**Background**

A rental firm hires out lifting gear to sheet-metal shops. It wants a vacuum sheet lifting gripper that hangs on the customer's crane, so that one operator can load flat sheet onto cutting tables. Units change hands weekly, get knocked, and work among dust and oily sheets.

**Goals**

- Lift 300 kg of flat steel or stainless sheet, held level, 1.5 mm thick and up.
- Handle sheets from 1,000 x 700 mm to 3,000 x 1,500 mm. Change size within 3 minutes, without tools.
- Grip sheets bowed by 15 mm. Be ready to lift 5 s after the grip command.
- A loaded sheet hangs within 1° of level.
- Let the operator steer by hand from the sheet's edge. The handle takes 400 N downward.
- Replace worn sealing parts within 10 minutes per gripping point, with hand tools.

**Constraints**

- EN 13155, indoor use. At the vacuum where the warning starts, it still holds twice the rated load. Each unit is proof-tested at 600 kg.
- After a mains failure it holds the load for 5 minutes, and the warning can sound for 1 hour.
- Release takes two deliberate actions.
- Own mass at most 100 kg, for 500 kg jib cranes.
- From sheet to hook bearing at most 850 mm. Length at most 2.3 m.
- It hangs on hooks of up to 5 t size, which need a round-ended opening 80 mm wide and 90 mm high.
- Supply: 400 V three-phase from 16 A IEC 60309 sockets. The pump drive may draw 290 W.
- 150 units a year, at a works cost of at most €2,800.
- The maker is a lifting-gear builder that welds, machines, cuts and folds sheet, and paints. Its suppliers cast, forge, mould, plate, wind springs and assemble electronics.

The designer's answer:

## What the sheet asks of the grip

The rated load is 300 x 9.81 = 2.94 kN, so the grip must hold 5.9 kN at the warning point. I set that point at 60 % vacuum, or 61 kPa. The largest sheet reaches 300 kg at 8.5 mm thickness. The thin ones are harder, because they sag.

| Grip points | Sealing diameter for 5.9 kN | Sag of 1.5 mm stainless sheet between rows, simply supported | Verdict |
|---|---|---|---|
| 4, rows 1,776 mm apart | 176 mm | about 270 mm | peels the cups |
| 6, rows 888 mm apart | 143 mm | about 17 mm | chosen |

Six cups of 160 mm seal inside a 154 mm lip edge: 6 x 18,600 mm² x 0.061 MPa = 6.8 kN, or 2.3 times the load. Rubber ribs under each cup keep thin sheet from dishing.

## Hanging it low

Chains at 45° from the ends of a 2 m beam would put the hook about 1,000 mm above the beam, which breaks the 850 mm limit. A welded portal puts the hook's bearing point 749 mm above the sheet, and leaves room inside for the pump, with the filter just in front.

The beam carries three sliding crossbars, each with two sliding cup holders. A fixed frame would be lighter but could not suit both sheet sizes. At the outer stop a crossbar hangs 657 mm beyond the portal's foot. With its own weight it pulls 1.1 kN: at most 723 N·m / 24,900 mm³ = 29 MPa in the 76.2 x 4 mm tube, which bends 0.5 mm beyond the foot.

The top member sees 3.9 kN x 395 mm / 4 = 385 N·m, or 21 MPa. The eye is 12.7 mm plate with a slot 88 mm wide and 108 mm high.

## Storing vacuum for the moment of grip

A pump alone would leave only the 1.5 litres in cups and lines to make up for leaks after a power cut. A separate 9-litre tank of 200 mm diameter is 290 mm long. Beside the 260 mm pump it does not fit the portal's 395 mm. The beam is already a closed section, so two welded plates make it an 8.8-litre reservoir.

Manifold, hoses and cups add about 1.5 litres. Opened to a reservoir at 85 %, they settle at 85 x 8.8 / 10.3 = 73 %, above the warning point before the pump catches up.

Drilling the beam for the portal would add leaks, so four M12 bolts pass beside it and clamp it between plates.

The bought oil-free vane pump moves 4 m³/h. Isothermal compression needs at most 101 kPa x 1.1 l/s / 2.72 = 41 W, and the motor gives 180 W. A check valve keeps the vacuum when the pump stops.

A solenoid valve that grips without power could not set the sheet down during a mains failure. I use a hand slide valve on the handle's brace: press the pin, then pull the sleeve. Left alone, it stays gripped.

## Cups that follow a bowed sheet

Each cup hangs on a sliding stem with two springs.

- The upper one, 58 N/mm, shares the load. 300 kg draws the stems down about 8 of their 15 mm.
- The lower one, 3.1 N/mm, seats the cup with 54 to 116 N over 20 mm of rise.
- Solid shoulders end both travels, so a broken spring cannot drop the sheet.

A ball stud lets the cup tilt 12°. A 1.5 mm sheet overhanging 612 mm bends through about 4.5°. The crossbar's slider can tip another 2.6°, since it has 3.1 mm of play over 67 mm. Air passes through a port beside the ball, so neither stem nor ball needs a seal.

## Moving the slides by hand

Square sleeves run on square tube, and nine M8 star knobs lock them. The play looks generous, but stock tube varies. Linear rails would be neater, but they cost more and dislike dust.

## Steering from the sheet's edge

The grip lies 700 mm ahead of the beam; a 1,500 mm sheet reaches 750 mm. With 400 N on it, each arm takes 200 N x 678 mm = 136 N·m. In 41.3 x 22.2 x 1.5 mm tube that is 76 MPa.

Handle, manifold and filter pull the lifter's balance forward, so the eye stands 11 mm forward, where a counterweight brings the empty lifter's centre of mass.

Without a counterweight the empty lifter would still hang nearly 3° toward the handle, and as much toward the control box: 87 kg x 23 mm = 2.0 kg·m each way. A steel plate of 490 x 140 x 15.9 mm, welded to the left post and reaching back, weighs 8.5 kg. Its middle lies 250 mm to the left of the eye and 236 mm behind it, which sets 2.1 and 2.0 kg·m against that. The supply cable and the middle crossbar's place can leave 0.5 kg·m. For 95.5 kg that is 5 mm, about 450 mm below the hook, or 0.7°.

## Pieces and processes at 150 a year

Castings would need patterns for many parts. Stock tube and laser-cut plate need none. Only the rubber cup, at 900 a year, earns a mould.

| Pieces | Material | Process | What it asks of the shape |
|---|---|---|---|
| Beam, crossbars, sleeves, portal, handle arms, manifold | S235 tube | sawn, drilled, welded | sleeves from tube without an inner weld bead |
| Feet, clamp plates, eye, counterweight, caps, washers | S235 | laser-cut | stock thicknesses |
| Pump shelf, manifold brackets | S235 | laser-cut, bent | relief beside the shelf's bend |
| Bosses, inserts, collars | S235 | turned | bosses and inserts tapped after welding |
| Valve nipples | S355 | turned | taper thread |
| Stems, ball studs | C45 | turned | hexagon sockets for a key |
| Cup plates | 6061-T6 | turned, anodised | blind ball seat |
| Cup seals | NBR, for oily sheet | pressed, bonded | parting line away from the lip |
| Springs | spring steel | coiled | closed, ground ends |
| Box and lid | DC01 | laser-cut, folded | bend radius of one thickness |

The beam is too long for the plating bath, so it gets zinc-rich paint. Pump, valves, filter, gauge, switchgear and hoses are bought.

## Warning without mains

A vacuum switch on the manifold reads the cups' own vacuum. A small board sounds the buzzer below 60 % or when the mains fails, from a 0.2 Ah battery: 0.2 Ah / 20 mA = 10 h. A second contact keeps the alarm alive with the isolator off while the cups hold vacuum.

## Hoses and cables

Cup hoses are 8 x 13 mm, with slack loops for every setting. Main hoses are 13 x 19 mm. A ball valve shuts off each cup that misses the sheet. The supply cable is tied to the handle beside a rope that takes its pull.

## Building and servicing it

1. Weld, leak-test and coat the frames.
2. Slide on the crossbars and fit their stops.
3. Clamp on the portal and hang the manifold.
4. Build each stem and cup, and slide on the holders.
5. Fit filter, handle and pump, each with its main hoses, then the cup hoses, the control box and the wiring.
6. Test alarm, holding time and 600 kg.

A worn cup comes off whole with four M5 screws and its hose. The filter opens toward the operator.

## Check against the brief

| Target | Verdict |
|---|---|
| Twice the load at the warning point | 2.3 times with all six cups open and evenly loaded; not shown for uneven loads: a cup may take 1,135 / 2 = 568 N, only 16 % above the even 490 N, so the highest share under a stiff, bowed sheet must be worked out, and larger cups chosen if it is more |
| 300 kg to EN 13155, 600 kg proof | to be tested |
| Sheet sizes | smallest (±500 x ±350 mm) met: the cups' rims close in to ±379 x ±316 mm, where the front stems meet the manifold's brackets; largest to be tested, for the droop of thin sheet |
| 15 mm bow | travel met, 20 mm; sealing to be tested |
| Grip in 5 s | to be tested |
| Hold 5 minutes | to be tested; from 85 % it may leak 0.25 x 10.3 = 2.6 litres of free air, but just after a grip, from 73 %, only 0.13 x 10.3 = 1.3 litres |
| Warning for 1 h | 10 h by calculation; to be tested |
| Two-action release | met: pin pressed, then sleeve pulled |
| Level within 1° | to be tested; with 300 kg the estimate is about 0.7°, as the common centre of mass lies 300 x 11 / 396 = 8 mm behind the eye and about 680 mm below it; with the lightest sheets it is up to 0.7°, if the crossbars are set evenly |
| Steering from the edge, 400 N on the handle | met: grip 50 mm inside the widest sheet's edge; arms at 76 MPa with the load in the middle; pushed at the outside of a loop, one arm takes 560 N x 641 mm = 360 N·m, or about 200 MPa, against 235 MPa |
| Mass 100 kg | 95.5 kg estimated, 8.5 kg of it the counterweight; to be weighed |
| Hook height 850 mm | met: 764 mm with the stems on their lower stops |
| Length 2.3 m | met: 2.0 m, about 2.1 m with a hose loop at the outer setting |
| 5 t hook | met: 88 x 108 mm overall against 80 x 90 mm, with round ends |
| Supply, 290 W | not shown: the estimated 290 W at the motor's full 180 W is the limit itself; the draw must be measured, and a more efficient motor chosen if it is higher |
| 3-minute resize, 10-minute cup change | to be tested |
| €2,800 | not costed; stock tube, a single mould and the beam as tank serve it, but a priced parts list is still needed |
| Knocks, dust and oil in weekly hire | filter and NBR cups suit dust and oil; knocks open: gauge, valves and hose loops stand unguarded, and need guards or an impact test |

The model that follows has these weak spots:

- Crossbars set unevenly tip the lifter under a light sheet. An end bar with its cups weighs 10 kg; 50 mm out of place, it adds about 0.7°, which can break the 1°. The beam needs a scale to set them by, which isn't in the model yet.
- The front cups cannot come in past the manifold.
- The sheet is drawn off centre, its middle 117 mm from under the eye. Gripped there, its 27 kg would tip the lifter by about 3°: 27 x 117 / 123 = 26 mm, about 520 mm below the hook. Sheets must be gripped in their middle. With 300 kg, 5 mm too far back already breaks the 1°: 300 x 16 / 396 = 12 mm, 680 mm below the hook. A stop that finds the sheet's middle, or an eye that can be shifted, has yet to be designed.
- With a cup shut off, the full 300 kg no longer has its factor of two at 60 %. The rating plate therefore allows 100 kg with one or two cups shut, and no lift with more, or with both cups of an end bar shut. The front and rear rows each carry half the sheet; if one cup had to take all of that, 100 x 9.81 / 2 = 490 N, its 1,135 N would still be 2.3 times as much. With both cups of an end bar shut, the sheet's middle can lie beyond the open cups, and those of the middle bar then take more than half. This rules out heavy sheets with cut-outs, and how far thin sheet droops beside a shut cup is to be tested.
- There is no separate emergency stop. The isolator stops the pump but keeps the grip, and the buzzer then sounds until the sheet is released. The risk assessment must settle before production whether that is enough.

design.py (build123d, millimetres) builds the pieces and their assembly, and ends with product, the parts list, where each made piece names the folder of its shop programs. Its other words: bodies: what moves as one, the first standing still; joins: how the copies of a body hold; joints: a tree, each at 0 in the pose drawn; stops: copies that meet at the end of a range; followers: pushed along until they touch; springs: their two ends; cables: drawn only; order: each copy with the way it comes from, and how far; show: about six seconds of the product at work; stands: false if it is held, hung or bolted down; mounted: what a wall, door or bench holds; beside: lies by the product; carries: the load of its use; yearly: how many are made in a year; spec: the ratings, loads, sizes and flows of such a product; drives: what moves each axis; tools: tool points with their payload. Part 1 of 4:

FILE: design.py
"""Crane-hung vacuum sheet lifter for 300 kg: six sprung cups on three crossbars, under a beam that is also the vacuum reservoir."""

from math import cos, radians, sin, sqrt, tan

from build123d import *


UP = (Align.CENTER, Align.CENTER, Align.MIN)
DOWN = (Align.CENTER, Align.CENTER, Align.MAX)
SIDES = (-1, 1)

# Stock sheet and plate, and parallel pipe threads to ISO 228 (diameter, pitch, tap drill)
THIN, SHEET, CAP_T, PLATE, HEAVY, EYE_T, FOOT_T, CLAMP_T = 0.76, 1.52, 3.04, 4.76, 9.53, 12.7, 12.7, 15.88
G14, G14_PITCH, G14_DRILL = 13.157, 1.337, 11.8
G12, G12_PITCH, G12_DRILL = 20.955, 1.814, 19
RING_T = 1.5  # copper sealing rings, DIN 7603
DRILL_POINT = 118

LIP_Z = 40
LOAD_KG = 300

# Main beam, the reservoir; too long for the plating bath, and sealed, it takes its zinc as a sprayed paint
PLUG_HEAD, PLUG_DEEP = 5, 12
BEAM_L, BEAM_W, BEAM_WALL, BEAM_R = 2000 - 2 * PLUG_HEAD, 76.2, 4, 8
BEAM_Z = LIP_Z + 232
BEAM_TOP, BEAM_BOTTOM = BEAM_Z + BEAM_W / 2, BEAM_Z - BEAM_W / 2
BEAM_STOP_X, BEAM_STOP_HEAD, BEAM_STOP_HOLE = 974, 13, 9
SEAL_X, SEAL_GAP = 958, 0.2  # outer face of each sealing plate
PUMP_PORT_X, DRAIN_X = 158, 110
MAIN_BOSS = dict(d=30, high=30, spigot=23.8, hole=24, thread=G12, core=G12_DRILL, deep=17)
SMALL_BOSS = dict(d=21, high=13, spigot=16.8, hole=17, thread=G14, core=G14_DRILL, deep=0)
SPIGOT_L = 3.5

# Crossbars and their sliders
SLIDER_W, SLIDER_WALL, SLIDER_R, SLIDER_L = 88.9, 4.8, 12, 67  # 3.1 of play on the beam, 0.8 at the tubes' worst tolerances
BAR_L, BAR_W, BAR_WALL, BAR_R = 1000 - 2 * PLUG_HEAD, 50.8, 3, 6
BAR_Z = BEAM_Z - SLIDER_W / 2 - BAR_W / 2
BAR_STOP_Y, BAR_STOP_HEAD, BAR_STOP_HOLE = 476, 10, 6.6
LUG_Y, LUG_W, LUG_L = 165, 20, 12  # the holders' inner stops
CLAMP_BOSS = dict(d=18, high=5, spigot=11.8, hole=12, thread=8, core=6.8, deep=0)
KNOB_D, KNOB_H, KNOB_HUB, KNOB_HUB_H, KNOB_STUD, KNOB_LOBES = 40, 22, 17, 10, 15, 5

# Cup holders
SLEEVE_W, SLEEVE_WALL, SLEEVE_R, SLEEVE_L = 60.325, 3.5, 8, 50  # 2.5 of play on the bar, 0.8 at the tubes' worst tolerances
GUIDE_W, GUIDE_H = 31.75, 60
STEM_X = (SLEEVE_W + GUIDE_W) / 2
BUSH_BORE, BUSH_OD, BUSH_L, BUSH_FLANGE, BUSH_T = 20, 23, 16.5, 30, 1.5
BUSH_TIGHT, BUSH_PLAY = 0.08, 0.04  # oversize outside, and the bore's least oversize once it is pressed in

# Cups; heights from the face of a gripped sheet, which lies on the ribs
CUP_D, LIP_T, LIP_LAND = 160, 1.5, 3
BACK_D, BACK_FOOT, BACK_TOP = 113, 11, 22
LIP_STROKE = 6  # the free lip stands so far below the ribs, and the sheet presses it flat
ROOF_Z = 4
RIBS, RIB_IN, RIB_OUT, RIB_W = 8, 14, 50, 4  # they keep thin sheet from dishing
CUP_PLATE_D, CUP_PLATE_Z, CUP_PLATE_TOP, CUP_PLATE_EDGE = 106, 6, 24, 1
CUP_PORT_R, CUP_HOLE = 42, 18
REST_D, REST_ANGLES = 6, (180, 270, 360)  # left by the mould's pins that carry the plate
BALL_D, BALL_PLAY, BALL_Z, BALL_CUT = 28, 0.1, 22.5, 12
NECK_D, NECK_TOP, SHANK, SHANK_L, SHANK_RELIEF, SHANK_RELIEF_L, SHANK_TIP = 16, 45, 12, 21, 9.4, 4, 1.3
KEY_AF, KEY_DEEP, KEY_DRILL_DEEP = 8, 8, 10
POCKET_D, POCKET_Z = 16, 8.5
TILT = 12
COLLAR_D, COLLAR_TOP, COLLAR_PLAY, COLLAR_EDGE = 60, 41, 0.2, 2
COLLAR_PCD, COLLAR_SCREWS, COLLAR_HOLE, COLLAR_CBORE, COLLAR_CBORE_DEEP = 45, 4, 5.5, 9.5, 6.5
COLLAR_ANGLES = [(k + 0.5) * 360 / COLLAR_SCREWS for k in range(COLLAR_SCREWS)]
COLLAR_TAP_DEEP, COLLAR_DRILL_DEEP = 9.5, 11.5

# Stems and springs
STEM_Z = LIP_Z + NECK_TOP + CAP_T
STEM_D, STEM_THREAD, STEM_THREAD_L = 19.95, 16, 36
STEM_NECK, STEM_SPIGOT_L, STEM_RELIEF, STEM_RELIEF_L, STEM_EDGE, STEM_TIP = 17.8, 2, 13, 4, 0.3, 1.5
STEM_TAP_DEEP, STEM_DRILL_DEEP = 22, 27
STOP_WASHER_BORE, SPRING_CAP_BORE = 20.5, 16.2  # a steel washer on the lower bush seats the spring and takes the stop
SEAT_OFFSET = GUIDE_H / 2 + BUSH_T + CAP_T
UPPER_Z = BAR_Z + SEAT_OFFSET
# The upper spring is held pressed between a cap under the nuts and a retainer that hangs on the stem's shoulder.
# Set down, a stem lifts all three off the guide and rises against the lower spring alone, with 54 to 116 N,
# so the lifter's own weight (140 N a cup) seats every cup. The rated load draws a stem down 8; it takes 1.9 times that load to reach the stop.
UPPER = dict(od=34, wire=5, coils=4.5, fitted=56, free=57.5)  # 58 N/mm, shares out the load, 400 MPa at 300 kg
LOWER = dict(od=31, wire=3, coils=12, fitted=BAR_Z - SEAT_OFFSET - STEM_Z, free=97)  # 3.1 N/mm, seats the cup
STEM_DROP, STEM_RISE = 15, 20
STEM_L = UPPER_Z + UPPER["fitted"] + STEM_THREAD_L - STEM_Z  # the nuts are run down until the cap lies on the end of the neck
STOP_D, STOP_L = 23.812, LOWER["fitted"] - STEM_RISE  # a shoulder inside the lower spring ends the rise
RETAINER_D, RETAINER_BORE, RETAINER_HOLE, RETAINER_L = 23.4, 20.5, 18, UPPER["fitted"] - STEM_DROP  # a sleeve inside the upper spring ends the drop
RETAINER_LIP, RETAINER_EDGE, BIG_NUT_H = 3, 0.2, 14.8
STEM_SHOULDER = UPPER_Z + RETAINER_L - RETAINER_LIP - STEM_Z

# Portal frame
PORTAL_IN = 197.5  # from the middle to each post
POST_W, POST_D, POST_WALL, POST_R = 44.45, 63.5, 5, 8
PORTAL_OUT = PORTAL_IN + POST_W
POST_Z, POST_TOP = BEAM_TOP + FOOT_T, LIP_Z + 637
POST_CAP_INSET = 1.5
INSERT_D, INSERT_HOLE, INSERT_L, INSERT_GROOVE = 15.8, 16, 12, 1.5  # M8 inserts, welded into the posts and ground flush
TOP_H, TOP_D, TOP_WALL, TOP_R, TOP_Z = 76.2, 50.8, 4, 8, LIP_Z + 591
EYE_FOOT, EYE_TOE, EYE_R, EYE_CENTRE, SLOT_W, SLOT_BOTTOM, EYE_ROUND = 235, 4, 68, 76, 88, 12, 3
EYE_Y = -11  # the eye stands forward on the top member, over the empty lifter's centre of mass
FOOT_IN, FOOT_OUT, FOOT_D = 185, 277, 130
BOLT_X, BOLT_Y, BOLT_HOLE, CLAMP_W, CORNER_R = 259, 45, 13.5, 38, 6  # four M12 bolts at 40 N m
SHELF_END, SHELF_D, SHELF_WIDE, SHELF_EARS, RELIEF_R = 194, 96, 140, ((-55, -15), (124, 155)), 2.5  # an ear under each rubber mount
SHELF_PORT, TONGUE_W, TONGUE_TOP, PLATE_BEND_R = 36, 46, 57, 6
RATING_W, RATING_H, RATING_X, RIVET_PITCH, RIVET_HOLE = 88, 68, -146, (76, 48), 3.3
WEIGHT_L, WEIGHT_H, WEIGHT_R, WEIGHT_FRONT = 490, 140, 20, -20  # 8.5 kg on the left post, against handle and control box; high enough for the frame bolts to pass under it

# Pump and the air line around it
MOUNT_H, MOUNTS_X, MOUNT_Y = 20, (-35, 135), 55  # either side of the pump's centre of mass at x = 31; it sways on them at 24 Hz and runs at 46
MOUNTS = [(x, side * MOUNT_Y) for x in MOUNTS_X for side in SIDES]
PUMP_AXIS, PUMP_FOOT, PUMP_TOE = 56, 6, 10
PUMP_Z = POST_Z + PLATE + MOUNT_H + PUMP_AXIS
MOTOR_D, FINS_D, FINS, MOTOR_BACK, MOTOR_FRONT = 96, 112, 24, -68, 50
COWL_D, COWL_BACK, COWL_FRONT = 115, -115, -45
HEAD_D, HEAD_END, END_PLATE_T, MUFFLER_L, INLET_X, INLET_TOP = 104, 110, 8, 20, 94, 58
CHAMBER_D, CHAMBER_L, ECCENTRIC, VANES, VANE_T, VANE_H = 56, 32, 2.5, 4, 3, 15  # 26 cm3 a turn
SHAFT_D, STATOR_D, CAGE_D, CORE_FROM, CORE_TO, BEARINGS_X = 12, 84, 48, -34, 18, (-66, 38)
JUNCTION_X, JUNCTION_W, JUNCTION_Y = -5, 60, 84
CHECK_L = 50
FILTER_X, FILTER_Y, FILTER_Z, FILTER_D, FILTER_L = 95, -128, LIP_Z + 352, 96, 62
FILTER_NOSE, FILTER_SIDE, FILTER_LID, FILTER_BACK = 6, 58, 6, 10
FILTER_SCREWS, TONGUE_Y = [(x, -26) for x in (-14, 14)], FILTER_Y + FILTER_L + PLATE  # the can is screwed on from behind
SMALL_ELBOW = dict(thread=G14, pitch=G14_PITCH, long=11, body=14, axis=8.4, hose=8, barb=9, tail=18, bore=6)
MAIN_ELBOW = dict(thread=G12, pitch=G12_PITCH, long=15, body=22, axis=13.2, hose=13, barb=14.3, tail=20, bore=10)
ELBOW_K, ELBOW_GAP = MAIN_ELBOW["axis"], 2
FILTER_PORT_X = FILTER_X + FILTER_SIDE + ELBOW_GAP + ELBOW_K
DROP_Y = -BEAM_W / 2 - MAIN_BOSS["high"] - ELBOW_GAP - ELBOW_K
TEE_L, TEE_W, TEE_RISER = 32, 27, 62
GAUGE_STUD, GAUGE_TIP, GAUGE_TIP_L, GAUGE_PORT = 11, 5, 2, 11  # G1/4 B to EN 837-1: the stud's end presses a washer on the port's floor
GAUGE_D, GAUGE_DEEP, GAUGE_C, GAUGE_BACK = 68, 28, 42, 9.5
MAIN_HOSE, MAIN_BORE, CUP_HOSE, CLIP_W = 19, 14.3, 13, 9  # over the barbs
SMALL_BARB = dict(thread=G14, pitch=G14_PITCH, long=8, af=17, high=6, hose=8, barb=9, tail=22, barbs=4, bore=6)
MAIN_BARB = dict(thread=G12, pitch=G12_PITCH, long=13, af=26, high=8, hose=13, barb=14.3, tail=28, barbs=5, bore=10)

# Handle
HANDLE_Z = LIP_Z + 385
ARM_H, ARM_W, ARM_WALL, ARM_R, ARM_BACK, ARM_SHORT = 41.275, 22.225, 1.5, 4, 23, 4
ARM_X = PORTAL_IN - PLATE - ARM_W / 2
TAB_W, TAB_H, TAB_PITCH = 44, 100, 72
GRIP_Y, LOOP_R, LOOP_X, GRIP_D, GRIP_WALL, GRIP_GAP = -700, 125, 240, 25.4, 1.5, 0.25
BRACE_Y = GRIP_Y + 2 * LOOP_R
RING_D, RING_BORE, RING_L, RING_EDGE = 38, 25.7, 25, 1.5
SOCKET_D, SOCKET_HOLE, SOCKET_L = 28.3, 28.5, 34
VENT = 6
TIE_ANGLE, TIE_W, TIE_T = 75, 4.8, 1.3  # where the supply cable and its rope are tied to the right loop

# Slide valve; lengths run from the socket toward the operator
VALVE_Y = BRACE_Y - SOCKET_L / 2 - RING_T
SPOOL_D, VALVE_AF, VALVE_NUT, VALVE_SLEEVE_D, VALVE_SLEEVE_L, VALVE_STROKE, VALVE_NOSE = 26, 27, 7, 38, 50, 16, 18
VALVE_L = VALVE_NUT + VALVE_SLEEVE_L + VALVE_STROKE + VALVE_NOSE
CUP_HOLES, TANK_HOLES, CROSS_HOLE, VALVE_BORE = 18, 37, 7, 9
PIN_AT, PIN_D, PIN_PROUD, PIN_PUSH = VALVE_NUT + VALVE_SLEEVE_L + 3.3, 6, 3, 3.5

# Manifold, its valves and brackets
MANIFOLD_L, MANIFOLD_W, MANIFOLD_WALL, MANIFOLD_R = 994, 31.75, 2.5, 5
MANIFOLD_Y, CRANK, CRANK_ANGLE, CRANK_Y = -185, 10, 10, -75
MANIFOLD_Z = BEAM_BOTTOM + CRANK + MANIFOLD_W / 2
VALVES_X = [side * x for side in SIDES for x in (442, 372, 150)[::-side]]
NIPPLE_D, NIPPLE_H, NIPPLE_RELIEF, NIPPLE_NECK, NIPPLE_THREAD, NIPPLE_EDGE, NIPPLE_BORE = 17, 5, 3, 11.2, 9.7, 1, 6
TAPER, GAUGE_PLANE, NIPPLE_IN = 1 / 16, 6, 8  # R1/4 to ISO 7-1: hand-tight at the gauge plane, and a valve wedges on it 1.5 turns further
NIPPLE_TIP = NIPPLE_H + NIPPLE_RELIEF + NIPPLE_THREAD
NIPPLE_SEAT = MANIFOLD_Z + MANIFOLD_W / 2 + NIPPLE_TIP - NIPPLE_IN
SWITCH_X, SWITCH_ELBOW, SWITCH_K, SWITCH_D, SWITCH_L = 20, 18, 19, 48, 68  # on the manifold, where it reads the cups' own vacuum
NIPPLES_X = [*VALVES_X, SWITCH_X]
STUB, STUB_L, STUB_HOLE = 12.8, 2.5, 13
TAIL_X, TAIL_L, TAIL_BARBS, TAIL_STEP, TAIL_ROOT = 60, 28, 4, 5, 13
COCK_L, COCK_AF, COCK_DEEP, COCK_BALL, COCK_BORE, COCK_STEM, COCK_H, COCK_REACH = 44, 20, 10, 14, 10, 6.5, 25, 70
COCK_Z = NIPPLE_SEAT + COCK_L / 2
BRACKET_X, BRACKET_W, BRACKET_BACK, BRACKET_FRONT, BRACKET_HOLE, CRANK_R = 296, 30, 54, -218, 7, 12
U_WIRE, U_PLAY, U_THREAD, U_THREAD_L, U_PAST = 5.4, 0.6, 6, 20, 21

# Control box; its own origin is the middle of its back, against the right post
BOX_W, BOX_H, BOX_DEEP, BOX_RIM, BOX_Z = 200, 245, 127, 16, LIP_Z + 515
BOX_SCREW_Z, FRAME_EARTH_Z, CORNER_GAP = 98, -70, 0.2
LID_PLAY, LID_LIP, GASKET_T, GASKET_SET = 2.5, 18, 3, 2  # the lid seats on its four press nuts, which leaves the foam a third thinner
CLINCH_D, CLINCH_HOLE = 7.9, 5.4
LID_X = BOX_DEEP + GASKET_SET + SHEET
LID_SCREWS = [(y, z * (BOX_H / 2 - 10)) for y in (-75, 75) for z in SIDES]
DEVICE_X, ISOLATOR_Z, LAMP_Z, BUZZER_Z, DEVICE_HOLE = 55, 55, -15, -62, 22.3
ISOLATOR_W, ISOLATOR_PITCH, ISOLATOR_BODY, ISOLATOR_DEEP, ISOLATOR_SHAFT, ISOLATOR_PLATE = 66, 36, 52, 50, 12, 6
LAMP_DEEP, LEGEND_T, LENS_SEAT = 42, 1.5, 18
INLET_Y, INLET_HOLE, INLET_PITCH, INLET_DROP, INLET_TILT = -45, 44, 52, 13, 15
INLET_PIVOT, CONNECTOR_L = (0, 15, 40), 150
GLANDS, GLAND_HOLE = [(45, -3), (45, -46)], 16.2
BATTERY_AT, BATTERY_PITCH, BATTERY_POST, BATTERY_POST_D = (-20, 30), 26, 6, 4.2  # inside the lid, free on all sides
BATTERY_SCREWS = [(BATTERY_AT[0], BATTERY_AT[1] + side * BATTERY_PITCH / 2) for side in SIDES]
BOX_STUD, LID_STUD = (85, 55), (55, -70)  # earth studs

# On the mounting plate, across and up
BACKPLATE_W, BACKPLATE_H, STANDOFF_H, STANDOFF_D = 180, 208, 10, 7.1
BACKPLATE_X = STANDOFF_H + CAP_T
STANDOFFS = [(y, z) for y in (-75, 75) for z in (-94, 94)]
RAIL_Y, TOP_RAIL, LOW_RAIL, RAIL_L, RAIL_PITCH = 12, 50, -50, 82, 62
RAIL_SCREWS = [(RAIL_Y + side * RAIL_PITCH / 2, z) for z in (TOP_RAIL, LOW_RAIL) for side in SIDES]
BREAKER_Y, FUSE_Y, NEUTRAL_Y, EARTH_Y, SUPPLY_Y, POLE, SUPPLY_POLE = -3, 29, 42, 49, 37.5, 14, 9
BREAKER_H, CONTACTOR_H, FUSE_H, TERMINAL_H, SUPPLY_H = 88, 58, 80, 48, 90
BOARD_AT, BOARD_W, BOARD_H, BOARD_T, BOARD_PITCH, BOARD_POST = (-64, -42), 48, 70, 1.6, (40, 62), 8
BOARD_R, BOARD_HOLE, PLUGS_X = 2, 3.2, 18
# Four keyed plugs of four families, so that none fits another's socket: the height of pin 1, and the pitch
PLUGS = {"panel": (23, 2.5), "battery": (3, 3), "supply": (-7, 3.96), "switch": (-16.5, 2)}

# The setting: each crossbar's place and the side of its stems, then each holder's place on its bar
BARS = [(-628, 1), (-6, -1), (648, -1)]
HOLDERS_Y = [-430, 440, -395, 435, -412, 430]
CUPS = [(*BARS[k // 2], y) for k, y in enumerate(HOLDERS_Y)]
LOAD_L, LOAD_W, LOAD_T, LOAD_AT = 1780, 1300, 1.5, (-60, 90)  # drawn off centre, where it would tip the lifter by about 3°; in use a sheet must be gripped in its middle
PLUG_AT, PLUG_TURN, PLUG_R = (-20, -1220), -30, 31
LEAD_D, ROPE_D, ROPE_KNOT = 10, 8, (15, 24)  # the supply cable, and its carrier rope, whose knots lie at this radius, so far behind each cord grip


# ---------------------------------------------------------------- shapes that several pieces share

def box_section(plane, w, h, wall, r):
    with BuildSketch(plane) as section:
        RectangleRounded(w, h, r)
        RectangleRounded(w - 2 * wall, h - 2 * wall, r - wall, mode=Mode.SUBTRACT)
    return section.sketch


def facing(point, normal):
    """A place on a face, with z along the face's outward normal."""
    return Plane(point, z_dir=normal).location


def blind_hole(d, deep):
    """What a twist drill takes out, down from z = 0."""
    with BuildPart() as hole:
        with BuildSketch(Plane.XZ):
            Polygon((0, 0), (0, -deep - d / 2 / tan(radians(DRILL_POINT / 2))), (d / 2, -deep), (d / 2, 0), align=None)
        revolve(axis=Axis.Z)
    return hole.part


def hexagon(af, z, high):
    with BuildPart() as prism:
        with BuildSketch(Plane.XY.offset(z)):
            RegularPolygon(af / 2, 6, major_radius=False)
        extrude(amount=high)
    return prism.part


def ring(outside, inside, high):
    with BuildPart() as sleeve:
        Cylinder(outside / 2, high, align=UP)
        Hole(inside / 2)
    return sleeve.part


def flat_plate(w, h, r, thick, holes=(), hole=0):
    with BuildPart() as plate:
        with BuildSketch():
            RectangleRounded(w, h, r)
            if holes:
                with Locations(*holes):
                    Circle(hole / 2, mode=Mode.SUBTRACT)
        extrude(amount=thick)
    return plate.part


def grid(across, up, at=(0, 0)):
    return [(at[0] + i * across / 2, at[1] + j * up / 2) for i in SIDES for j in SIDES]


def weld_boss(d, high, spigot, hole, thread, core, deep):
    """A tapped boss that stands on a tube's wall, with a spigot in the wall's hole."""
    with BuildPart() as boss:
        Cylinder(d / 2, high, align=UP)
        Cylinder(spigot / 2, SPIGOT_L, align=DOWN)
        chamfer(boss.edges().group_by(Axis.Z)[-1] + boss.edges().group_by(Axis.Z)[0], 0.4)
        Hole(core / 2)
        with Locations((0, 0, high)):
            Hole(thread / 2, deep or None)
    return boss.part


# ---------------------------------------------------------------- beam and crossbars

BEAM_PORTS = [((PUMP_PORT_X, 0, BEAM_W / 2), (0, 0, 1), MAIN_BOSS), ((FILTER_PORT_X, -BEAM_W / 2, 0), (0, -1, 0), MAIN_BOSS),
              ((DRAIN_X, 0, -BEAM_W / 2), (0, 0, -1), SMALL_BOSS)]


def make_main_beam():
    with BuildPart() as beam:
        extrude(box_section(Plane.YZ, BEAM_W, BEAM_W, BEAM_WALL, BEAM_R), BEAM_L / 2, both=True)
        for point, normal, boss in BEAM_PORTS:
            with Locations(facing(point, normal)):
                Hole(boss["hole"] / 2, 2 * BEAM_WALL)
        with Locations(*[(side * BEAM_STOP_X, 0, BEAM_W / 2) for side in SIDES]):
            Hole(BEAM_STOP_HOLE / 2, 2 * BEAM_WALL)  # for the stops, outside the sealed length
    return beam.part


def make_sealing_plate():
    inset = BEAM_WALL + SEAL_GAP
    return flat_plate(BEAM_W - 2 * inset, BEAM_W - 2 * inset, BEAM_R - inset, PLATE)


def make_main_port_boss():
    return weld_boss(**MAIN_BOSS)


def make_small_port_boss():
    return weld_boss(**SMALL_BOSS)


def make_clamp_boss():
    return weld_boss(**CLAMP_BOSS)


def make_beam_slider():
    with BuildPart() as slider:
        extrude(box_section(Plane.YZ, SLIDER_W, SLIDER_W, SLIDER_WALL, SLIDER_R), SLIDER_L / 2, both=True)
        with Locations(facing((0, -SLIDER_W / 2, 0), (0, -1, 0))):
            Hole(CLAMP_BOSS["hole"] / 2, 2 * SLIDER_WALL)
    return slider.part


def make_crossbar():
    with BuildPart() as bar:
        extrude(box_section(Plane.XZ, BAR_W, BAR_W, BAR_WALL, BAR_R), BAR_L / 2, both=True)
        with Locations(*[(0, side * BAR_STOP_Y, BAR_W / 2) for side in SIDES]):
            Hole(BAR_STOP_HOLE / 2, 2 * BAR_WALL)  # for the outer stops
    return bar.part


def make_stop_lug():
    return flat_plate(LUG_W, LUG_L, 2, PLATE)


def make_holder_sleeve():
    with BuildPart() as sleeve:
        extrude(box_section(Plane.XZ, SLEEVE_W, SLEEVE_W, SLEEVE_WALL, SLEEVE_R), SLEEVE_L / 2, both=True)
        with Locations((0, 0, SLEEVE_W / 2)):
            Hole(CLAMP_BOSS["hole"] / 2, 2 * SLEEVE_WALL)
    return sleeve.part


def make_stem_guide():
    with BuildPart() as guide:
        Box(GUIDE_W, GUIDE_W, GUIDE_H)
        with Locations((0, 0, GUIDE_H / 2), facing((0, 0, -GUIDE_H / 2), (0, 0, -1))):
            CounterSinkHole(BUSH_OD / 2, BUSH_OD / 2 + 0.5, counter_sink_angle=90)  # H7 for the bushes, with a lead-in
    return guide.part


# ---------------------------------------------------------------- stems, swivels and cups

def make_stem():
    neck_end = STEM_L - STEM_THREAD_L
    with BuildPart() as stem:
        Cylinder(STOP_D / 2, STOP_L, align=UP)
        chamfer(stem.edges().group_by(Axis.Z)[0], STEM_EDGE)
        with Locations((0, 0, STOP_L)):
            Cylinder(STEM_D / 2, STEM_SHOULDER - STOP_L, align=UP)
        chamfer(stem.edges().group_by(Axis.Z)[-1], STEM_EDGE)
        Cylinder(STEM_NECK / 2, neck_end, align=UP)
        with Locations((0, 0, neck_end)):
            Cylinder(STEM_THREAD / 2, STEM_SPIGOT_L, align=UP)  # centres the cap
            Cylinder(STEM_RELIEF / 2, STEM_SPIGOT_L + STEM_RELIEF_L, align=UP)
        with Locations((0, 0, STEM_L)):
            Cylinder(STEM_THREAD / 2, STEM_THREAD_L - STEM_SPIGOT_L - STEM_RELIEF_L, align=DOWN)
        chamfer(stem.edges().group_by(Axis.Z)[-1], STEM_TIP)
        with Locations(facing((0, 0, 0), (0, 0, -1))):  # M12 for the ball stud
            add(blind_hole(10.2, STEM_DRILL_DEEP), mode=Mode.SUBTRACT)
            Hole(SHANK / 2, STEM_TAP_DEEP)
        with Locations((0, 0, STEM_L)):  # a key holds the stem here while the ball stud and the nuts are tightened
            add(blind_hole(KEY_AF, KEY_DRILL_DEEP), mode=Mode.SUBTRACT)
        add(hexagon(KEY_AF, STEM_L - KEY_DEEP, KEY_DEEP), mode=Mode.SUBTRACT)
    return stem.part


def make_ball_stud():
    """Its origin is the ball's centre."""
    shoulder = NECK_TOP - BALL_Z
    with BuildPart() as stud:
        Sphere((BALL_D - BALL_PLAY) / 2)
        split(bisect_by=Plane.XY.offset(-BALL_CUT))
        Cylinder(NECK_D / 2, shoulder, align=UP)
        with Locations((0, 0, shoulder)):
            Cylinder(SHANK_RELIEF / 2, SHANK_RELIEF_L, align=UP)
        with Locations((0, 0, shoulder + SHANK_RELIEF_L)):
            Cylinder(SHANK / 2, SHANK_L - SHANK_RELIEF_L, align=UP)
        chamfer(stud.edges().group_by(Axis.Z)[-1], SHANK_TIP)
        with Locations(facing((0, 0, -BALL_CUT), (0, 0, -1))):
            add(blind_hole(KEY_AF, KEY_DRILL_DEEP), mode=Mode.SUBTRACT)
        add(hexagon(KEY_AF, -BALL_CUT, KEY_DEEP), mode=Mode.SUBTRACT)
    return stud.part


def make_spring_seat():
    return ring(LOWER["od"], SHANK + 0.5, CAP_T)


def make_stop_washer():
    return ring(UPPER["od"], STOP_WASHER_BORE, CAP_T)


def make_spring_cap():
    return ring(UPPER["od"], SPRING_CAP_BORE, CAP_T)


def make_spring_retainer():
    """Its origin is the face that the upper spring stands on; the lip at its top hangs on the stem's shoulder."""
    with BuildPart() as retainer:
        Cylinder(UPPER["od"] / 2, CAP_T, align=DOWN)
        Cylinder(RETAINER_D / 2, RETAINER_L, align=UP)
        chamfer(retainer.edges().group_by(Axis.Z)[-1], RETAINER_EDGE)
        Hole(RETAINER_HOLE / 2)
        with Locations(facing((0, 0, -CAP_T), (0, 0, -1))):
            Hole(RETAINER_BORE / 2, CAP_T + RETAINER_L - RETAINER_LIP)
    return retainer.part


def mouth_radius(high):
    """The collar's mouth at this height over the ball's centre: the neck lies against it at full tilt."""
    return NECK_D / 2 / cos(radians(TILT)) + high * tan(radians(TILT))


def make_swivel_collar():
    """Its origin is the ball's centre."""
    high = COLLAR_TOP - BALL_Z
    with BuildPart() as collar:
        Cylinder((COLLAR_D - COLLAR_PLAY) / 2, high, align=UP)
        chamfer(collar.edges().group_by(Axis.Z)[-1], COLLAR_EDGE)
        chamfer(collar.edges().group_by(Axis.Z)[0], 0.4)
        Sphere(BALL_D / 2, mode=Mode.SUBTRACT)
        Cone(mouth_radius(0), mouth_radius(high), high, align=UP, mode=Mode.SUBTRACT)
        with Locations((0, 0, high)):
            with PolarLocations(COLLAR_PCD / 2, COLLAR_SCREWS, COLLAR_ANGLES[0]):
                CounterBoreHole(COLLAR_HOLE / 2, COLLAR_CBORE / 2, COLLAR_CBORE_DEEP)
    return collar.part


def make_cup_plate():
    """Its origin lies on the cup's axis, level with the ribs. The ball's seat is blind, so the swivel needs no seal."""
    with BuildPart() as plate:
        with Locations((0, 0, CUP_PLATE_Z)):
            Cylinder(CUP_PLATE_D / 2, CUP_PLATE_TOP - CUP_PLATE_Z, align=UP)
        chamfer(plate.edges().group_by(Axis.Z)[-1], CUP_PLATE_EDGE)
        with Locations((0, 0, BALL_Z)):
            Cylinder(COLLAR_D / 2, CUP_PLATE_TOP, align=UP, mode=Mode.SUBTRACT)  # pilots the collar
            Hole(POCKET_D / 2, BALL_Z - POCKET_Z)
            Sphere(BALL_D / 2, arc_size1=-80, mode=Mode.SUBTRACT, align=None)
            with PolarLocations(COLLAR_PCD / 2, COLLAR_SCREWS, COLLAR_ANGLES[0]):
                add(blind_hole(4.2, COLLAR_DRILL_DEEP), mode=Mode.SUBTRACT)
                Hole(5 / 2, COLLAR_TAP_DEEP)
        with Locations((0, CUP_PORT_R, CUP_PLATE_TOP)):
            Hole(G14 / 2)  # G1/4 vacuum port
    return plate.part


def make_cup_seal():
    """Nitrile, vulcanised to the plate's underside and rim."""
    rim, back, plate = CUP_D / 2, BACK_D / 2, CUP_PLATE_D / 2
    with BuildPart() as seal:
        with BuildSketch(Plane.XZ) as section:
            Polygon((0, ROOF_Z), (back, ROOF_Z), (rim - LIP_LAND, -LIP_STROKE), (rim, -LIP_STROKE), (rim, LIP_T - LIP_STROKE), (back + 0.5, BACK_FOOT),
                    (back, BACK_TOP), (plate, BACK_TOP), (plate, CUP_PLATE_Z), (0, CUP_PLATE_Z), align=None)
            fillet(section.vertices().filter_by(lambda v: back - 0.1 < v.X < back + 1 and v.Y > CUP_PLATE_Z), 2)
        revolve(axis=Axis.Z)
        with BuildSketch(Plane.XY.offset(ROOF_Z)):
            with PolarLocations((RIB_IN + RIB_OUT) / 2, RIBS, 180 / RIBS):
                SlotOverall(RIB_OUT - RIB_IN, RIB_W)
        extrude(amount=-ROOF_Z)
        with Locations((0, CUP_PORT_R, CUP_PLATE_Z)):
            Hole(CUP_HOLE / 2, CUP_PLATE_Z)
        with Locations(*[Rot(0, 0, angle) * Pos(CUP_PORT_R, 0, CUP_PLATE_Z) for angle in REST_ANGLES]):
            Hole(REST_D / 2, CUP_PLATE_Z)
    return seal.part


def coil(spring):
    return ring(spring["od"], spring["od"] - 2 * spring["wire"], spring["fitted"])


def make_upper_spring():
    return coil(UPPER)


def make_lower_spring():
    return coil(LOWER)


# ---------------------------------------------------------------- portal frame

TAB_HOLES_Z = [HANDLE_Z + side * TAB_PITCH / 2 - POST_Z for side in SIDES]
BOX_HOLES_Z = [BOX_Z + side * BOX_SCREW_Z - POST_Z for side in SIDES]
EARTH_HOLE_Z = BOX_Z + FRAME_EARTH_Z - POST_Z


def post(carries_box):
    """It stands on z = 0, with the face for the handle toward -x."""
    with BuildPart() as tube:
        extrude(box_section(Plane.XY, POST_W, POST_D, POST_WALL, POST_R), POST_TOP - POST_Z)
        with Locations(*[facing((-POST_W / 2, 0, z), (-1, 0, 0)) for z in TAB_HOLES_Z]):
            Hole(INSERT_HOLE / 2, 2 * POST_WALL)
        if carries_box:
            with Locations(*[facing((POST_W / 2, 0, z), (1, 0, 0)) for z in BOX_HOLES_Z]):
                Hole(INSERT_HOLE / 2, 2 * POST_WALL)
            with Locations(facing((POST_W / 2, 0, EARTH_HOLE_Z), (1, 0, 0))):
                Hole(5 / 2, 2 * POST_WALL)  # M5 for the frame's earth
    return tube.part


def make_post_insert():
    """Its outer face is z = 0, with a groove for the weld."""
    with BuildPart() as insert:
        Cylinder(INSERT_D / 2, INSERT_L, align=DOWN)
        chamfer(insert.edges().group_by(Axis.Z)[-1], INSERT_GROOVE)
        Hole(8 / 2)
    return insert.part


def make_left_post():
    return post(carries_box=False)


def make_right_post():
    return post(carries_box=True)


def make_post_cap():
    return flat_plate(POST_W - 2 * POST_CAP_INSET, POST_D - 2 * POST_CAP_INSET, POST_R - POST_CAP_INSET, CAP_T)


def make_top_member():
    with BuildPart() as member:
        extrude(box_section(Plane.YZ, TOP_D, TOP_H, TOP_WALL, TOP_R), PORTAL_IN, both=True)
        with Locations(*[facing((x, -TOP_D / 2, z), (0, -1, 0)) for x, z in grid(*RIVET_PITCH, (RATING_X, 0))]):
            Hole(RIVET_HOLE / 2, 2 * TOP_WALL)
    return member.part


def eye_outline():
    """The flanks run from the toes to where they touch the crown."""
    toe, centre = Vector(EYE_FOOT / 2, EYE_TOE), Vector(0, EYE_CENTRE)
    out = toe - centre
    along, aside = EYE_R ** 2 / out.length ** 2, EYE_R * sqrt(out.length ** 2 - EYE_R ** 2) / out.length ** 2
    touch = centre + out * along + Vector(-out.Y, out.X) * aside
    with BuildSketch() as outline:
        with BuildLine():
            Polyline((-touch.X, touch.Y), (-toe.X, toe.Y), (-toe.X, 0), (toe.X, 0), toe, touch)
            ThreePointArc(touch, (0, EYE_CENTRE + EYE_R), (-touch.X, touch.Y))
        make_face()
        with Locations((0, (SLOT_BOTTOM + EYE_CENTRE + SLOT_W / 2) / 2)):
            SlotOverall(EYE_CENTRE + SLOT_W / 2 - SLOT_BOTTOM, SLOT_W, rotation=90, mode=Mode.SUBTRACT)  # takes a 5 t crane hook
    return outline.sketch


def make_lifting_plate():
    with BuildPart() as plate:
        extrude(eye_outline(), EYE_T, dir=(0, 0, 1))
        fillet([edge for face in plate.faces().filter_by(Axis.Z) for wire in face.inner_wires() for edge in wire.edges()], EYE_ROUND)
    return plate.part


FOOT_X = (FOOT_IN + FOOT_OUT) / 2


def make_foot_plate():
    return flat_plate(FOOT_OUT - FOOT_IN, FOOT_D, CORNER_R, FOOT_T, [(BOLT_X - FOOT_X, side * BOLT_Y) for side in SIDES], BOLT_HOLE)


def make_clamp_plate():
    return flat_plate(CLAMP_W, FOOT_D, CORNER_R, CLAMP_T, [(0, side * BOLT_Y) for side in SIDES], BOLT_HOLE)


def shelf_outline(front):
    """The shelf's flat part, with the filter's tongue running forward to y = front."""
    left, right = FILTER_X - TONGUE_W / 2, FILTER_X + TONGUE_W / 2
    narrow, wide = SHELF_D / 2, SHELF_WIDE / 2
    with BuildSketch() as outline:
        rear, fore = [[(start, narrow), (start, wide), (end, wide), (end, narrow)] for start, end in SHELF_EARS]
        tongue = [(left, narrow), (left, -front), (right, -front), (right, narrow)]
        Polygon(*[(x, -y) for x, y in [(-SHELF_END, narrow), *rear, *tongue, *fore, (SHELF_END, narrow)]], (SHELF_END, narrow), *(rear + fore)[::-1], (-SHELF_END, narrow), align=None)
        fillet(outline.vertices().filter_by(lambda v: right - 1 < v.X < fore[0][0] + 1 and abs(v.Y + narrow) < 0.1), RELIEF_R)  # the relief beside the tongue's bend
        fillet(outline.vertices().filter_by(lambda v: abs(v.Y - front) > 1 and (round(v.X, 3), round(abs(v.Y), 3)) in [(-SHELF_END, narrow), (SHELF_END, narrow), *rear, *fore, tongue[0]]), CORNER_R)
        with Locations(*MOUNTS):
            Circle(6.6 / 2, mode=Mode.SUBTRACT)
        with Locations((PUMP_PORT_X, 0)):
            Circle(SHELF_PORT / 2, mode=Mode.SUBTRACT)
    return outline.sketch


def make_pump_shelf():
    start = TONGUE_Y + PLATE_BEND_R
    with BuildPart() as shelf:
        extrude(shelf_outline(start), PLATE, dir=(0, 0, 1))
        with BuildSketch(Plane.YZ.offset(FILTER_X)) as bend:
            Polygon((start, 0), (start, PLATE), (TONGUE_Y, PLATE), (TONGUE_Y, TONGUE_TOP), (TONGUE_Y - PLATE, TONGUE_TOP), (TONGUE_Y - PLATE, 0), align=None)
            with Locations((start, PLATE + PLATE_BEND_R)):  # the bend replaces the square corner
                Rectangle(PLATE + PLATE_BEND_R, PLATE + PLATE_BEND_R, align=Align.MAX, mode=Mode.SUBTRACT)
                add(quarter_ring(PLATE_BEND_R, PLATE))
        extrude(amount=TONGUE_W / 2, both=True)
        fillet(shelf.edges().filter_by(Axis.Y).group_by(Axis.Z)[-1], CORNER_R)
        with Locations(*[facing((FILTER_X + x, TONGUE_Y, FILTER_Z + z - POST_Z), (0, 1, 0)) for x, z in FILTER_SCREWS]):
            Hole(5.5 / 2, 2 * PLATE)
    return shelf.part


def quarter_ring(inside, thick):
    with BuildSketch() as bend:
        Circle(inside + thick)
        Circle(inside, mode=Mode.SUBTRACT)
        Rectangle(inside + thick, inside + thick, align=Align.MAX, mode=Mode.INTERSECT)
    return bend.sketch


def make_counterweight():
    return flat_plate(WEIGHT_L, WEIGHT_H, WEIGHT_R, CLAMP_T)


def make_rating_plate():
    """Printed with the loads: 300 kg with six cups open, 100 kg with one or two shut, no lift with more shut or with both cups of an end bar shut."""
    return flat_plate(RATING_W, RATING_H, 3, THIN, grid(*RIVET_PITCH), RIVET_HOLE)


# ---------------------------------------------------------------- handle

ARM_L = ARM_BACK - GRIP_Y  # from the collar's centre to the back end
BRACE_L = 2 * ARM_X - ARM_W
EAR_FRONT, EAR_BACK = LOOP_X - ARM_X - GRIP_GAP, LOOP_X - ARM_X - ARM_W / 2


def make_handle_arm():
    """Its origin is the collar's centre."""
    with BuildPart() as arm:
        extrude(box_section(Plane.XZ.offset(-ARM_SHORT), ARM_W, ARM_H, ARM_WALL, ARM_R), ARM_L - ARM_SHORT, dir=(0, 1, 0))
        Cylinder(RING_D / 2, 2 * ARM_W, rotation=(0, 90, 0), mode=Mode.SUBTRACT)  # coped to the collar
        with Locations(facing((0, 2 * LOOP_R, 0), (1, 0, 0))):
            Hole(VENT / 2, ARM_W)  # vents the brace and the loop for welding
    return arm.part


def make_handle_tab():
    return flat_plate(TAB_W, TAB_H, CORNER_R, PLATE, [(0, side * TAB_PITCH / 2) for side in SIDES], 9)


def make_handle_brace():
    with BuildPart() as brace:
        extrude(box_section(Plane.YZ, ARM_W, ARM_H, ARM_WALL, ARM_R), BRACE_L / 2, both=True)
        with Locations(facing((0, 0, 0), (0, 1, 0))):
            Hole(SOCKET_HOLE / 2, ARM_W)
    return brace.part


def make_valve_socket():
    with BuildPart() as socket:
        Cylinder(SOCKET_D / 2, SOCKET_L)
        chamfer(socket.edges().filter_by(GeomType.CIRCLE), 0.4)
        Hole(G12 / 2)  # G1/2 from both ends
    return socket.part


def make_handle_collar():
    with BuildPart() as collar:
        Cylinder(RING_D / 2, RING_L)
        chamfer(collar.edges().filter_by(GeomType.CIRCLE), RING_EDGE)
        Hole(RING_BORE / 2)
    return collar.part


def make_grip_tube():
    with BuildPart() as tube:
        with BuildSketch(Plane.YZ):
            Circle(GRIP_D / 2)
            Circle(GRIP_D / 2 - GRIP_WALL, mode=Mode.SUBTRACT)
        extrude(amount=ARM_X - GRIP_GAP, both=True)
    return tube.part


def make_loop_end():
    """Its origin is the centre of the bend."""
    with BuildPart() as tube:
        with BuildLine() as path:
            Line((-EAR_FRONT, -LOOP_R), (0, -LOOP_R))
            ThreePointArc((0, -LOOP_R), (LOOP_R, 0), (0, LOOP_R))
            Line((0, LOOP_R), (-EAR_BACK, LOOP_R))
        with BuildSketch(Plane((-EAR_FRONT, -LOOP_R, 0), z_dir=(1, 0, 0))):
            Circle(GRIP_D / 2)
            Circle(GRIP_D / 2 - GRIP_WALL, mode=Mode.SUBTRACT)
        sweep(path=path.line)
    return tube.part


# ---------------------------------------------------------------- manifold

def make_manifold():
    with BuildPart() as tube:
        extrude(box_section(Plane.YZ, MANIFOLD_W, MANIFOLD_W, MANIFOLD_WALL, MANIFOLD_R), MANIFOLD_L / 2, both=True)
        with Locations(*[(x, 0, MANIFOLD_W / 2) for x in NIPPLES_X], facing((TAIL_X, -MANIFOLD_W / 2, 0), (0, -1, 0))):
            Hole(STUB_HOLE / 2, 2 * MANIFOLD_WALL)
    return tube.part


def make_manifold_cap():
    return flat_plate(MANIFOLD_W - 2, MANIFOLD_W - 2, MANIFOLD_R - 1, CAP_T)


def taper_d(z):
    """The major diameter of the nipple's thread at this height."""
    return G14 + TAPER * (NIPPLE_TIP - GAUGE_PLANE - z)


def make_valve_nipple():
    with BuildPart() as nipple:
        Cylinder(STUB / 2, STUB_L, align=DOWN)
        Cylinder(NIPPLE_D / 2, NIPPLE_H, align=UP)
        Cylinder(NIPPLE_NECK / 2, NIPPLE_H + NIPPLE_RELIEF, align=UP)  # thread relief
        with Locations((0, 0, NIPPLE_H + NIPPLE_RELIEF)):
            Cone(taper_d(NIPPLE_TIP - NIPPLE_THREAD) / 2, taper_d(NIPPLE_TIP) / 2, NIPPLE_THREAD, align=UP)
        chamfer(nipple.edges().group_by(Axis.Z)[-1], NIPPLE_EDGE)
        Hole(NIPPLE_BORE / 2)
    return nipple.part


def tail_outline():
    """Radius and height of the inlet tail's outside, from its tip to its collar: barbs for a 13 mm hose."""
    tip, points = NIPPLE_H + TAIL_L, []
    for k in range(TAIL_BARBS):
        points += [(TAIL_ROOT / 2, tip - k * TAIL_STEP), (MAIN_BORE / 2, tip - (k + 0.7) * TAIL_STEP)]
    return points + [(TAIL_ROOT / 2, tip - TAIL_BARBS * TAIL_STEP), (TAIL_ROOT / 2, NIPPLE_H), (NIPPLE_D / 2, NIPPLE_H)]


def make_inlet_tail():
    with BuildPart() as tail:
        with BuildSketch(Plane.XZ):
            Polygon((0, -STUB_L), (STUB / 2, -STUB_L), (STUB / 2, 0), (NIPPLE_D / 2, 0), *tail_outline()[::-1], (0, NIPPLE_H + TAIL_L), align=None)
        revolve(axis=Axis.Z)
        Hole(VALVE_BORE / 2)
    return tail.part


def u_span(tube):
    return tube + U_WIRE + 2 * U_PLAY


CRANK_RUN = CRANK / tan(radians(CRANK_ANGLE))
BRACKET_HOLES = [centre + side * u_span(tube) / 2 for centre, tube in ((0, BEAM_W), (MANIFOLD_Y, MANIFOLD_W)) for side in SIDES]


def make_manifold_bracket():
    """A cranked strip; z = 0 is the face that lies against the beam."""
    middle = [(BRACKET_BACK, 0), (CRANK_Y, 0), (CRANK_Y - CRANK_RUN, CRANK), (BRACKET_FRONT, CRANK)]
    with BuildPart() as bracket:
        with BuildSketch(Plane.YZ.shift_origin((0, 0, -HEAVY / 2))):
            with BuildLine():
                FilletPolyline(*middle, radius=CRANK_R + HEAVY / 2)
            trace(line_width=HEAVY)
        extrude(amount=BRACKET_W / 2, both=True)
        fillet([edge for edge in bracket.edges().filter_by(Axis.Z) if not BRACKET_FRONT + 1 < edge.center().Y < BRACKET_BACK - 1], CORNER_R)
        with Locations(*[(0, y, 0) for y in BRACKET_HOLES]):
            Hole(BRACKET_HOLE / 2, 2 * CRANK)
    return bracket.part


def u_bolt(tube, corner):
    """A square U-bolt with rolled M6 ends, over a tube that lies on z = 0; its bends bed on the tube's corners."""
    half, top = u_span(tube) / 2, tube + U_WIRE / 2
    with BuildPart() as bolt:
        with BuildLine() as path:
            FilletPolyline((0, -half, -U_PAST), (0, -half, top), (0, half, top), (0, half, -U_PAST), radius=corner + U_WIRE / 2)
        with BuildSketch(Plane((0, -half, -U_PAST))):
            Circle(U_WIRE / 2)
        sweep(path=path.line)
        with Locations(*[(0, side * half, -U_PAST) for side in SIDES]):
            Cylinder(U_THREAD / 2, U_THREAD_L, align=UP)
    return bolt.part


def make_beam_u_bolt():
    return u_bolt(BEAM_W, BEAM_R)


def make_manifold_u_bolt():
    return u_bolt(MANIFOLD_W, MANIFOLD_R)


# ---------------------------------------------------------------- control box

def channel(plane, wide, deep, rim=0):
    """The section of a sheet folded up at both sides, with a return rim if one is given; the inner bend radius is one thickness."""
    half, low, high = wide / 2 - SHEET / 2, SHEET / 2, deep - SHEET / 2
    side = [(high, wide / 2 - rim), (high, half)] if rim else [(deep, half)]
    with BuildSketch(plane) as section:
        with BuildLine():
            FilletPolyline(*side, (low, half), (low, -half), *[(x, -y) for x, y in side[::-1]], radius=1.5 * SHEET)
        trace(line_width=SHEET)
    return section.sketch


def tray(wide, high, deep, rim=0):
    """Open toward +x. The walls reach past the bends to meet at the corners."""
    # The corners are welded shut and dressed before the coat; a piece's seam with itself isn't drawn or listed
    bend = 2 * SHEET
    with BuildPart() as sheet:
        extrude(channel(Plane.XY, wide, deep), high / 2 - bend, both=True)
        extrude(channel(Plane.XZ, high, deep, rim), wide / 2 - bend, both=True)
        with Locations(*[(bend, side * (wide - SHEET) / 2, 0) for side in SIDES]):
            Box(deep - bend, SHEET, high, align=(Align.MIN, Align.CENTER, Align.CENTER))
        with Locations(*[(bend, 0, side * (high - SHEET) / 2) for side in SIDES]):
            Box(deep - bend - (bend if rim else 0), wide - 2 * SHEET - 2 * CORNER_GAP, SHEET, align=(Align.MIN, Align.CENTER, Align.CENTER))
    return sheet.part


# The box's holes, wall by wall: two coordinates along the wall, and the diameter
BACK_HOLES = [(0, side * BOX_SCREW_Z, 9) for side in SIDES] + [(0, FRAME_EARTH_Z, 5.5)] + [(y, z, STANDOFF_D) for y, z in STANDOFFS]
FRONT_HOLES = [(DEVICE_X, ISOLATOR_Z, ISOLATOR_SHAFT), (DEVICE_X, LAMP_Z, DEVICE_HOLE), (DEVICE_X, BUZZER_Z, DEVICE_HOLE)] + [(x, z, 4.5) for x, z in grid(ISOLATOR_PITCH, ISOLATOR_PITCH, (DEVICE_X, ISOLATOR_Z))]
ROOF_HOLES = [(DEVICE_X, INLET_Y, INLET_HOLE)] + [(x, y, 4.5) for x, y in grid(INLET_PITCH, INLET_PITCH, (DEVICE_X, INLET_Y))]
FLOOR_HOLES = [(x, y, GLAND_HOLE) for x, y in GLANDS] + [(*BOX_STUD, 5)]
RIM_HOLES = [(y, z, CLINCH_HOLE) for y, z in LID_SCREWS]
LID_HOLES = [(y, z, 4.5) for y, z in LID_SCREWS] + [(*LID_STUD, 5)] + [(y, z, BATTERY_POST_D) for y, z in BATTERY_SCREWS]
LID_W, LID_H = BOX_W + 2 * (LID_PLAY + SHEET), BOX_H + 2 * (LID_PLAY + SHEET)


def make_control_box():
    holes = ([(facing((0, y, z), (1, 0, 0)), d) for y, z, d in BACK_HOLES] + [(facing((x, -BOX_W / 2, z), (0, 1, 0)), d) for x, z, d in FRONT_HOLES]
             + [(Pos(x, y, BOX_H / 2), d) for x, y, d in ROOF_HOLES] + [(Pos(x, y, -BOX_H / 2), d) for x, y, d in FLOOR_HOLES]
             + [(facing((BOX_DEEP, y, z), (1, 0, 0)), d) for y, z, d in RIM_HOLES])
    with BuildPart() as box:
        add(tray(BOX_W, BOX_H, BOX_DEEP, BOX_RIM))
        for place, d in holes:
            with Locations(place):
                Hole(d / 2, 2 * SHEET)
    return box.part


def make_box_lid():
    """Its origin is the middle of its outer face; fitted, it is turned to open toward -x."""
    with BuildPart() as lid:
        add(tray(LID_W, LID_H, LID_LIP))
        for y, z, d in LID_HOLES:
            with Locations(facing((0, -y, z), (1, 0, 0))):
                Hole(d / 2, 2 * SHEET)
    return lid.part


def make_lid_gasket():
    with BuildPart() as gasket:
        with BuildSketch():
            RectangleRounded(BOX_W + 1.5, BOX_H + 1.5, 1)  # it covers the side walls' edges
            RectangleRounded(BOX_W - 16, BOX_H - 2 * BOX_RIM - 2, 3, mode=Mode.SUBTRACT)
            with Locations(*LID_SCREWS):
                Circle(CLINCH_D / 2 + 0.15, mode=Mode.SUBTRACT)
        extrude(amount=GASKET_T)
    return gasket.part


BOARD_POSTS = grid(*BOARD_PITCH, BOARD_AT)
BACKPLATE_CLEAR = [(at, 4.5) for at in STANDOFFS] + [(at, CLINCH_HOLE) for at in RAIL_SCREWS]
BACKPLATE_TAPPED = [(at, 3) for at in BOARD_POSTS]


def make_mounting_plate():
    with BuildPart() as plate:
        with BuildSketch():
            RectangleRounded(BACKPLATE_W, BACKPLATE_H, CORNER_R)
            for at, d in BACKPLATE_CLEAR + BACKPLATE_TAPPED:
                with Locations(at):
                    Circle(d / 2, mode=Mode.SUBTRACT)
        extrude(amount=CAP_T)
    return plate.part


def make_alarm_board():
    return flat_plate(BOARD_W, BOARD_H, BOARD_R, BOARD_T, grid(*BOARD_PITCH), BOARD_HOLE)


# ---------------------------------------------------------------- bought: fasteners

def screw(d, long, head, high, key, domed=0.1):
    """A round head with a hexagon socket; domed is the share of its height that is rounded off."""
    with BuildPart() as part:
        Cylinder(head / 2, high, align=UP)
        fillet(part.edges().group_by(Axis.Z)[-1], domed * high)
        Cylinder(d / 2, long, align=DOWN)
        chamfer(part.edges().group_by(Axis.Z)[0], 0.1 * d)
        add(hexagon(key, 0.45 * high, high), mode=Mode.SUBTRACT)
    return part.part

def pan_screw(d, long, head, high):
    with BuildPart() as part:
        Cylinder(head / 2, high, align=UP)
        fillet(part.edges().group_by(Axis.Z)[-1], 0.55 * high)
        Cylinder(d / 2, long, align=DOWN)
        chamfer(part.edges().group_by(Axis.Z)[0], 0.1 * d)
        with BuildSketch(Plane.XY.offset(high)):
            Rectangle(d, 0.2 * d)
            Rectangle(0.2 * d, d)
        extrude(amount=-0.55 * high, mode=Mode.SUBTRACT)
    return part.part


def turned_hexagon(af, high):
    """A hexagon with its corners turned off at both ends."""
    with BuildPart() as part:
        Cylinder(0.585 * af, high, align=UP)
        chamfer(part.edges().filter_by(GeomType.CIRCLE), 0.07 * af)
        add(hexagon(af, 0, high), mode=Mode.INTERSECT)
    return part.part


def bolt(d, long, af, high):
    with BuildPart() as part:
        add(turned_hexagon(af, high))
        Cylinder(d / 2, long, align=DOWN)
        chamfer(part.edges().group_by(Axis.Z)[0], 0.6)
    return part.part


def nut(d, af, high, insert=0):
    with BuildPart() as part:
        add(turned_hexagon(af, high))
        if insert:
            Cylinder(0.47 * af, high + insert, align=UP)
            fillet(part.edges().group_by(Axis.Z)[-1], 0.3 * insert)
        Hole(d / 2)
    return part.part


def make_frame_bolt():
    return bolt(12, 130, 18, 7.5)


def make_frame_nut():
    return nut(12, 18, 10.8, 3.6)


def make_frame_washer():
    return ring(24, 13, 2.5)


def make_handle_bolt():
    return bolt(8, 16, 13, 5.3)


def make_washer_m8():
    return ring(16, 8.4, 1.6)


def make_stem_nut():
    return nut(16, 24, BIG_NUT_H)


def make_lock_nut_m8():
    return nut(8, 13, 6.8, 2.4)


def make_lock_nut_m6():
    return nut(6, 10, 5.2, 1.8)


def make_washer_m6():
    return ring(12, 6.4, 1.6)


def make_beam_stop():
    return screw(8, 16, BEAM_STOP_HEAD, 8, 6)


def make_bar_stop():
    return screw(6, 12, BAR_STOP_HEAD, 6, 5)


def make_collar_screw():
    return screw(5, 20, 8.5, 5, 4)


def make_filter_screw():
    return screw(5, 12, 8.5, 5, 4)


def make_box_screw():
    return screw(8, 12, 14, 4.4, 5, 0.75)


def make_earth_screw():
    return screw(5, 8, 8.5, 5, 4)


def make_screw_m4x12():
    return pan_screw(4, 12, 8, 3.1)


def make_screw_m4x10():
    return pan_screw(4, 10, 8, 3.1)


def make_screw_m4x6():
    return pan_screw(4, 6, 8, 3.1)


def make_screw_m3x6():
    return pan_screw(3, 6, 5.6, 2.4)


def make_plate_standoff():
    return ring(STANDOFF_D, 4, STANDOFF_H)


def make_battery_standoff():
    return ring(BATTERY_POST_D, 3, BATTERY_POST)


def make_clinch_nut():
    with BuildPart() as part:
        Cylinder(CLINCH_D / 2, GASKET_SET, align=UP)
        Cylinder(CLINCH_HOLE / 2, 0.9, align=DOWN)
        Hole(4 / 2)
    return part.part


def make_earth_stud():
    with BuildPart() as stud:
        Cylinder(5 / 2, 12, align=UP)
        chamfer(stud.edges().group_by(Axis.Z)[-1], 0.6)
    return stud.part


def make_earth_nut():
    return nut(5, 8, 4.7)


TAG_T, TAG_L, TAG_Z = 0.8, 19, 2.3


def make_ring_terminal():
    with BuildPart() as tag:
        with BuildSketch():
            Circle(4.5)
            Rectangle(9, 4, align=(Align.MIN, Align.CENTER))
            Circle(5.3 / 2, mode=Mode.SUBTRACT)
        extrude(amount=TAG_T)
        with BuildSketch(Plane.YZ.offset(8)):
            with Locations((0, TAG_Z)):
                Circle(2.2)
        extrude(amount=TAG_L - 8)
    return tag.part


def make_board_post():
    with BuildPart() as standoff:
        add(hexagon(5.5, 0, BOARD_POST))
        Cylinder(3 / 2, 6, align=DOWN)
        with Locations((0, 0, BOARD_POST)):
            Hole(3 / 2, 6)
    return standoff.part


def make_rivet():
    grip = THIN + TOP_WALL
    with BuildPart() as rivet:
        Cylinder(6.3 / 2, 1.3, align=UP)
        fillet(rivet.edges().group_by(Axis.Z)[-1], 0.9)
        Cylinder(3 / 2, grip, align=DOWN)
        with Locations((0, 0, -grip)):
            Cone(1.6, 4.3 / 2, 3, align=DOWN)
    return rivet.part


# ---------------------------------------------------------------- bought: knobs, plugs, bushes, mounts

def make_star_knob():
    with BuildPart() as knob:
        with BuildSketch(Plane.XY.offset(KNOB_HUB_H)) as star:
            Circle(KNOB_D / 2)
            with PolarLocations(KNOB_D * 0.58, KNOB_LOBES, -90):
                Circle(KNOB_D * 0.2, mode=Mode.SUBTRACT)
            fillet(star.vertices(), KNOB_D * 0.07)
        extrude(amount=KNOB_H - KNOB_HUB_H)
        fillet(knob.faces().sort_by(Axis.Z)[-1].edges(), 2.5)
        Cylinder(KNOB_HUB / 2, KNOB_HUB_H, align=UP)
        Hole(9 / 2, 15)
    return knob.part


def make_knob_stud():
    with BuildPart() as stud:
        Cylinder(9 / 2, 15, align=UP)
        Cylinder(8 / 2, KNOB_STUD, align=DOWN)
        chamfer(stud.edges().group_by(Axis.Z)[0], 0.75)
    return stud.part


def tube_plug(w, h, wall, r):
    """The tube's end lies on z = 0 and the tube runs down from it."""
    with BuildPart() as plug:
        with BuildSketch():
            RectangleRounded(w, h, r)
        extrude(amount=PLUG_HEAD)
        fillet(plug.faces().sort_by(Axis.Z)[-1].edges(), 1.5)
        extrude(box_section(Plane.XY, w - 2 * wall - 2, h - 2 * wall - 2, 1.6, 2), -PLUG_DEEP)
        for k in (1, 2, 3):  # ribs that are sold a millimetre oversize and fold over in the tube; drawn as fitted
            extrude(box_section(Plane.XY.offset(-PLUG_DEEP * k / 3.5), w - 2 * wall, h - 2 * wall, 1.5, r - wall), 0.9)
    return plug.part


def make_beam_plug():
    return tube_plug(BEAM_W, BEAM_W, BEAM_WALL, BEAM_R)
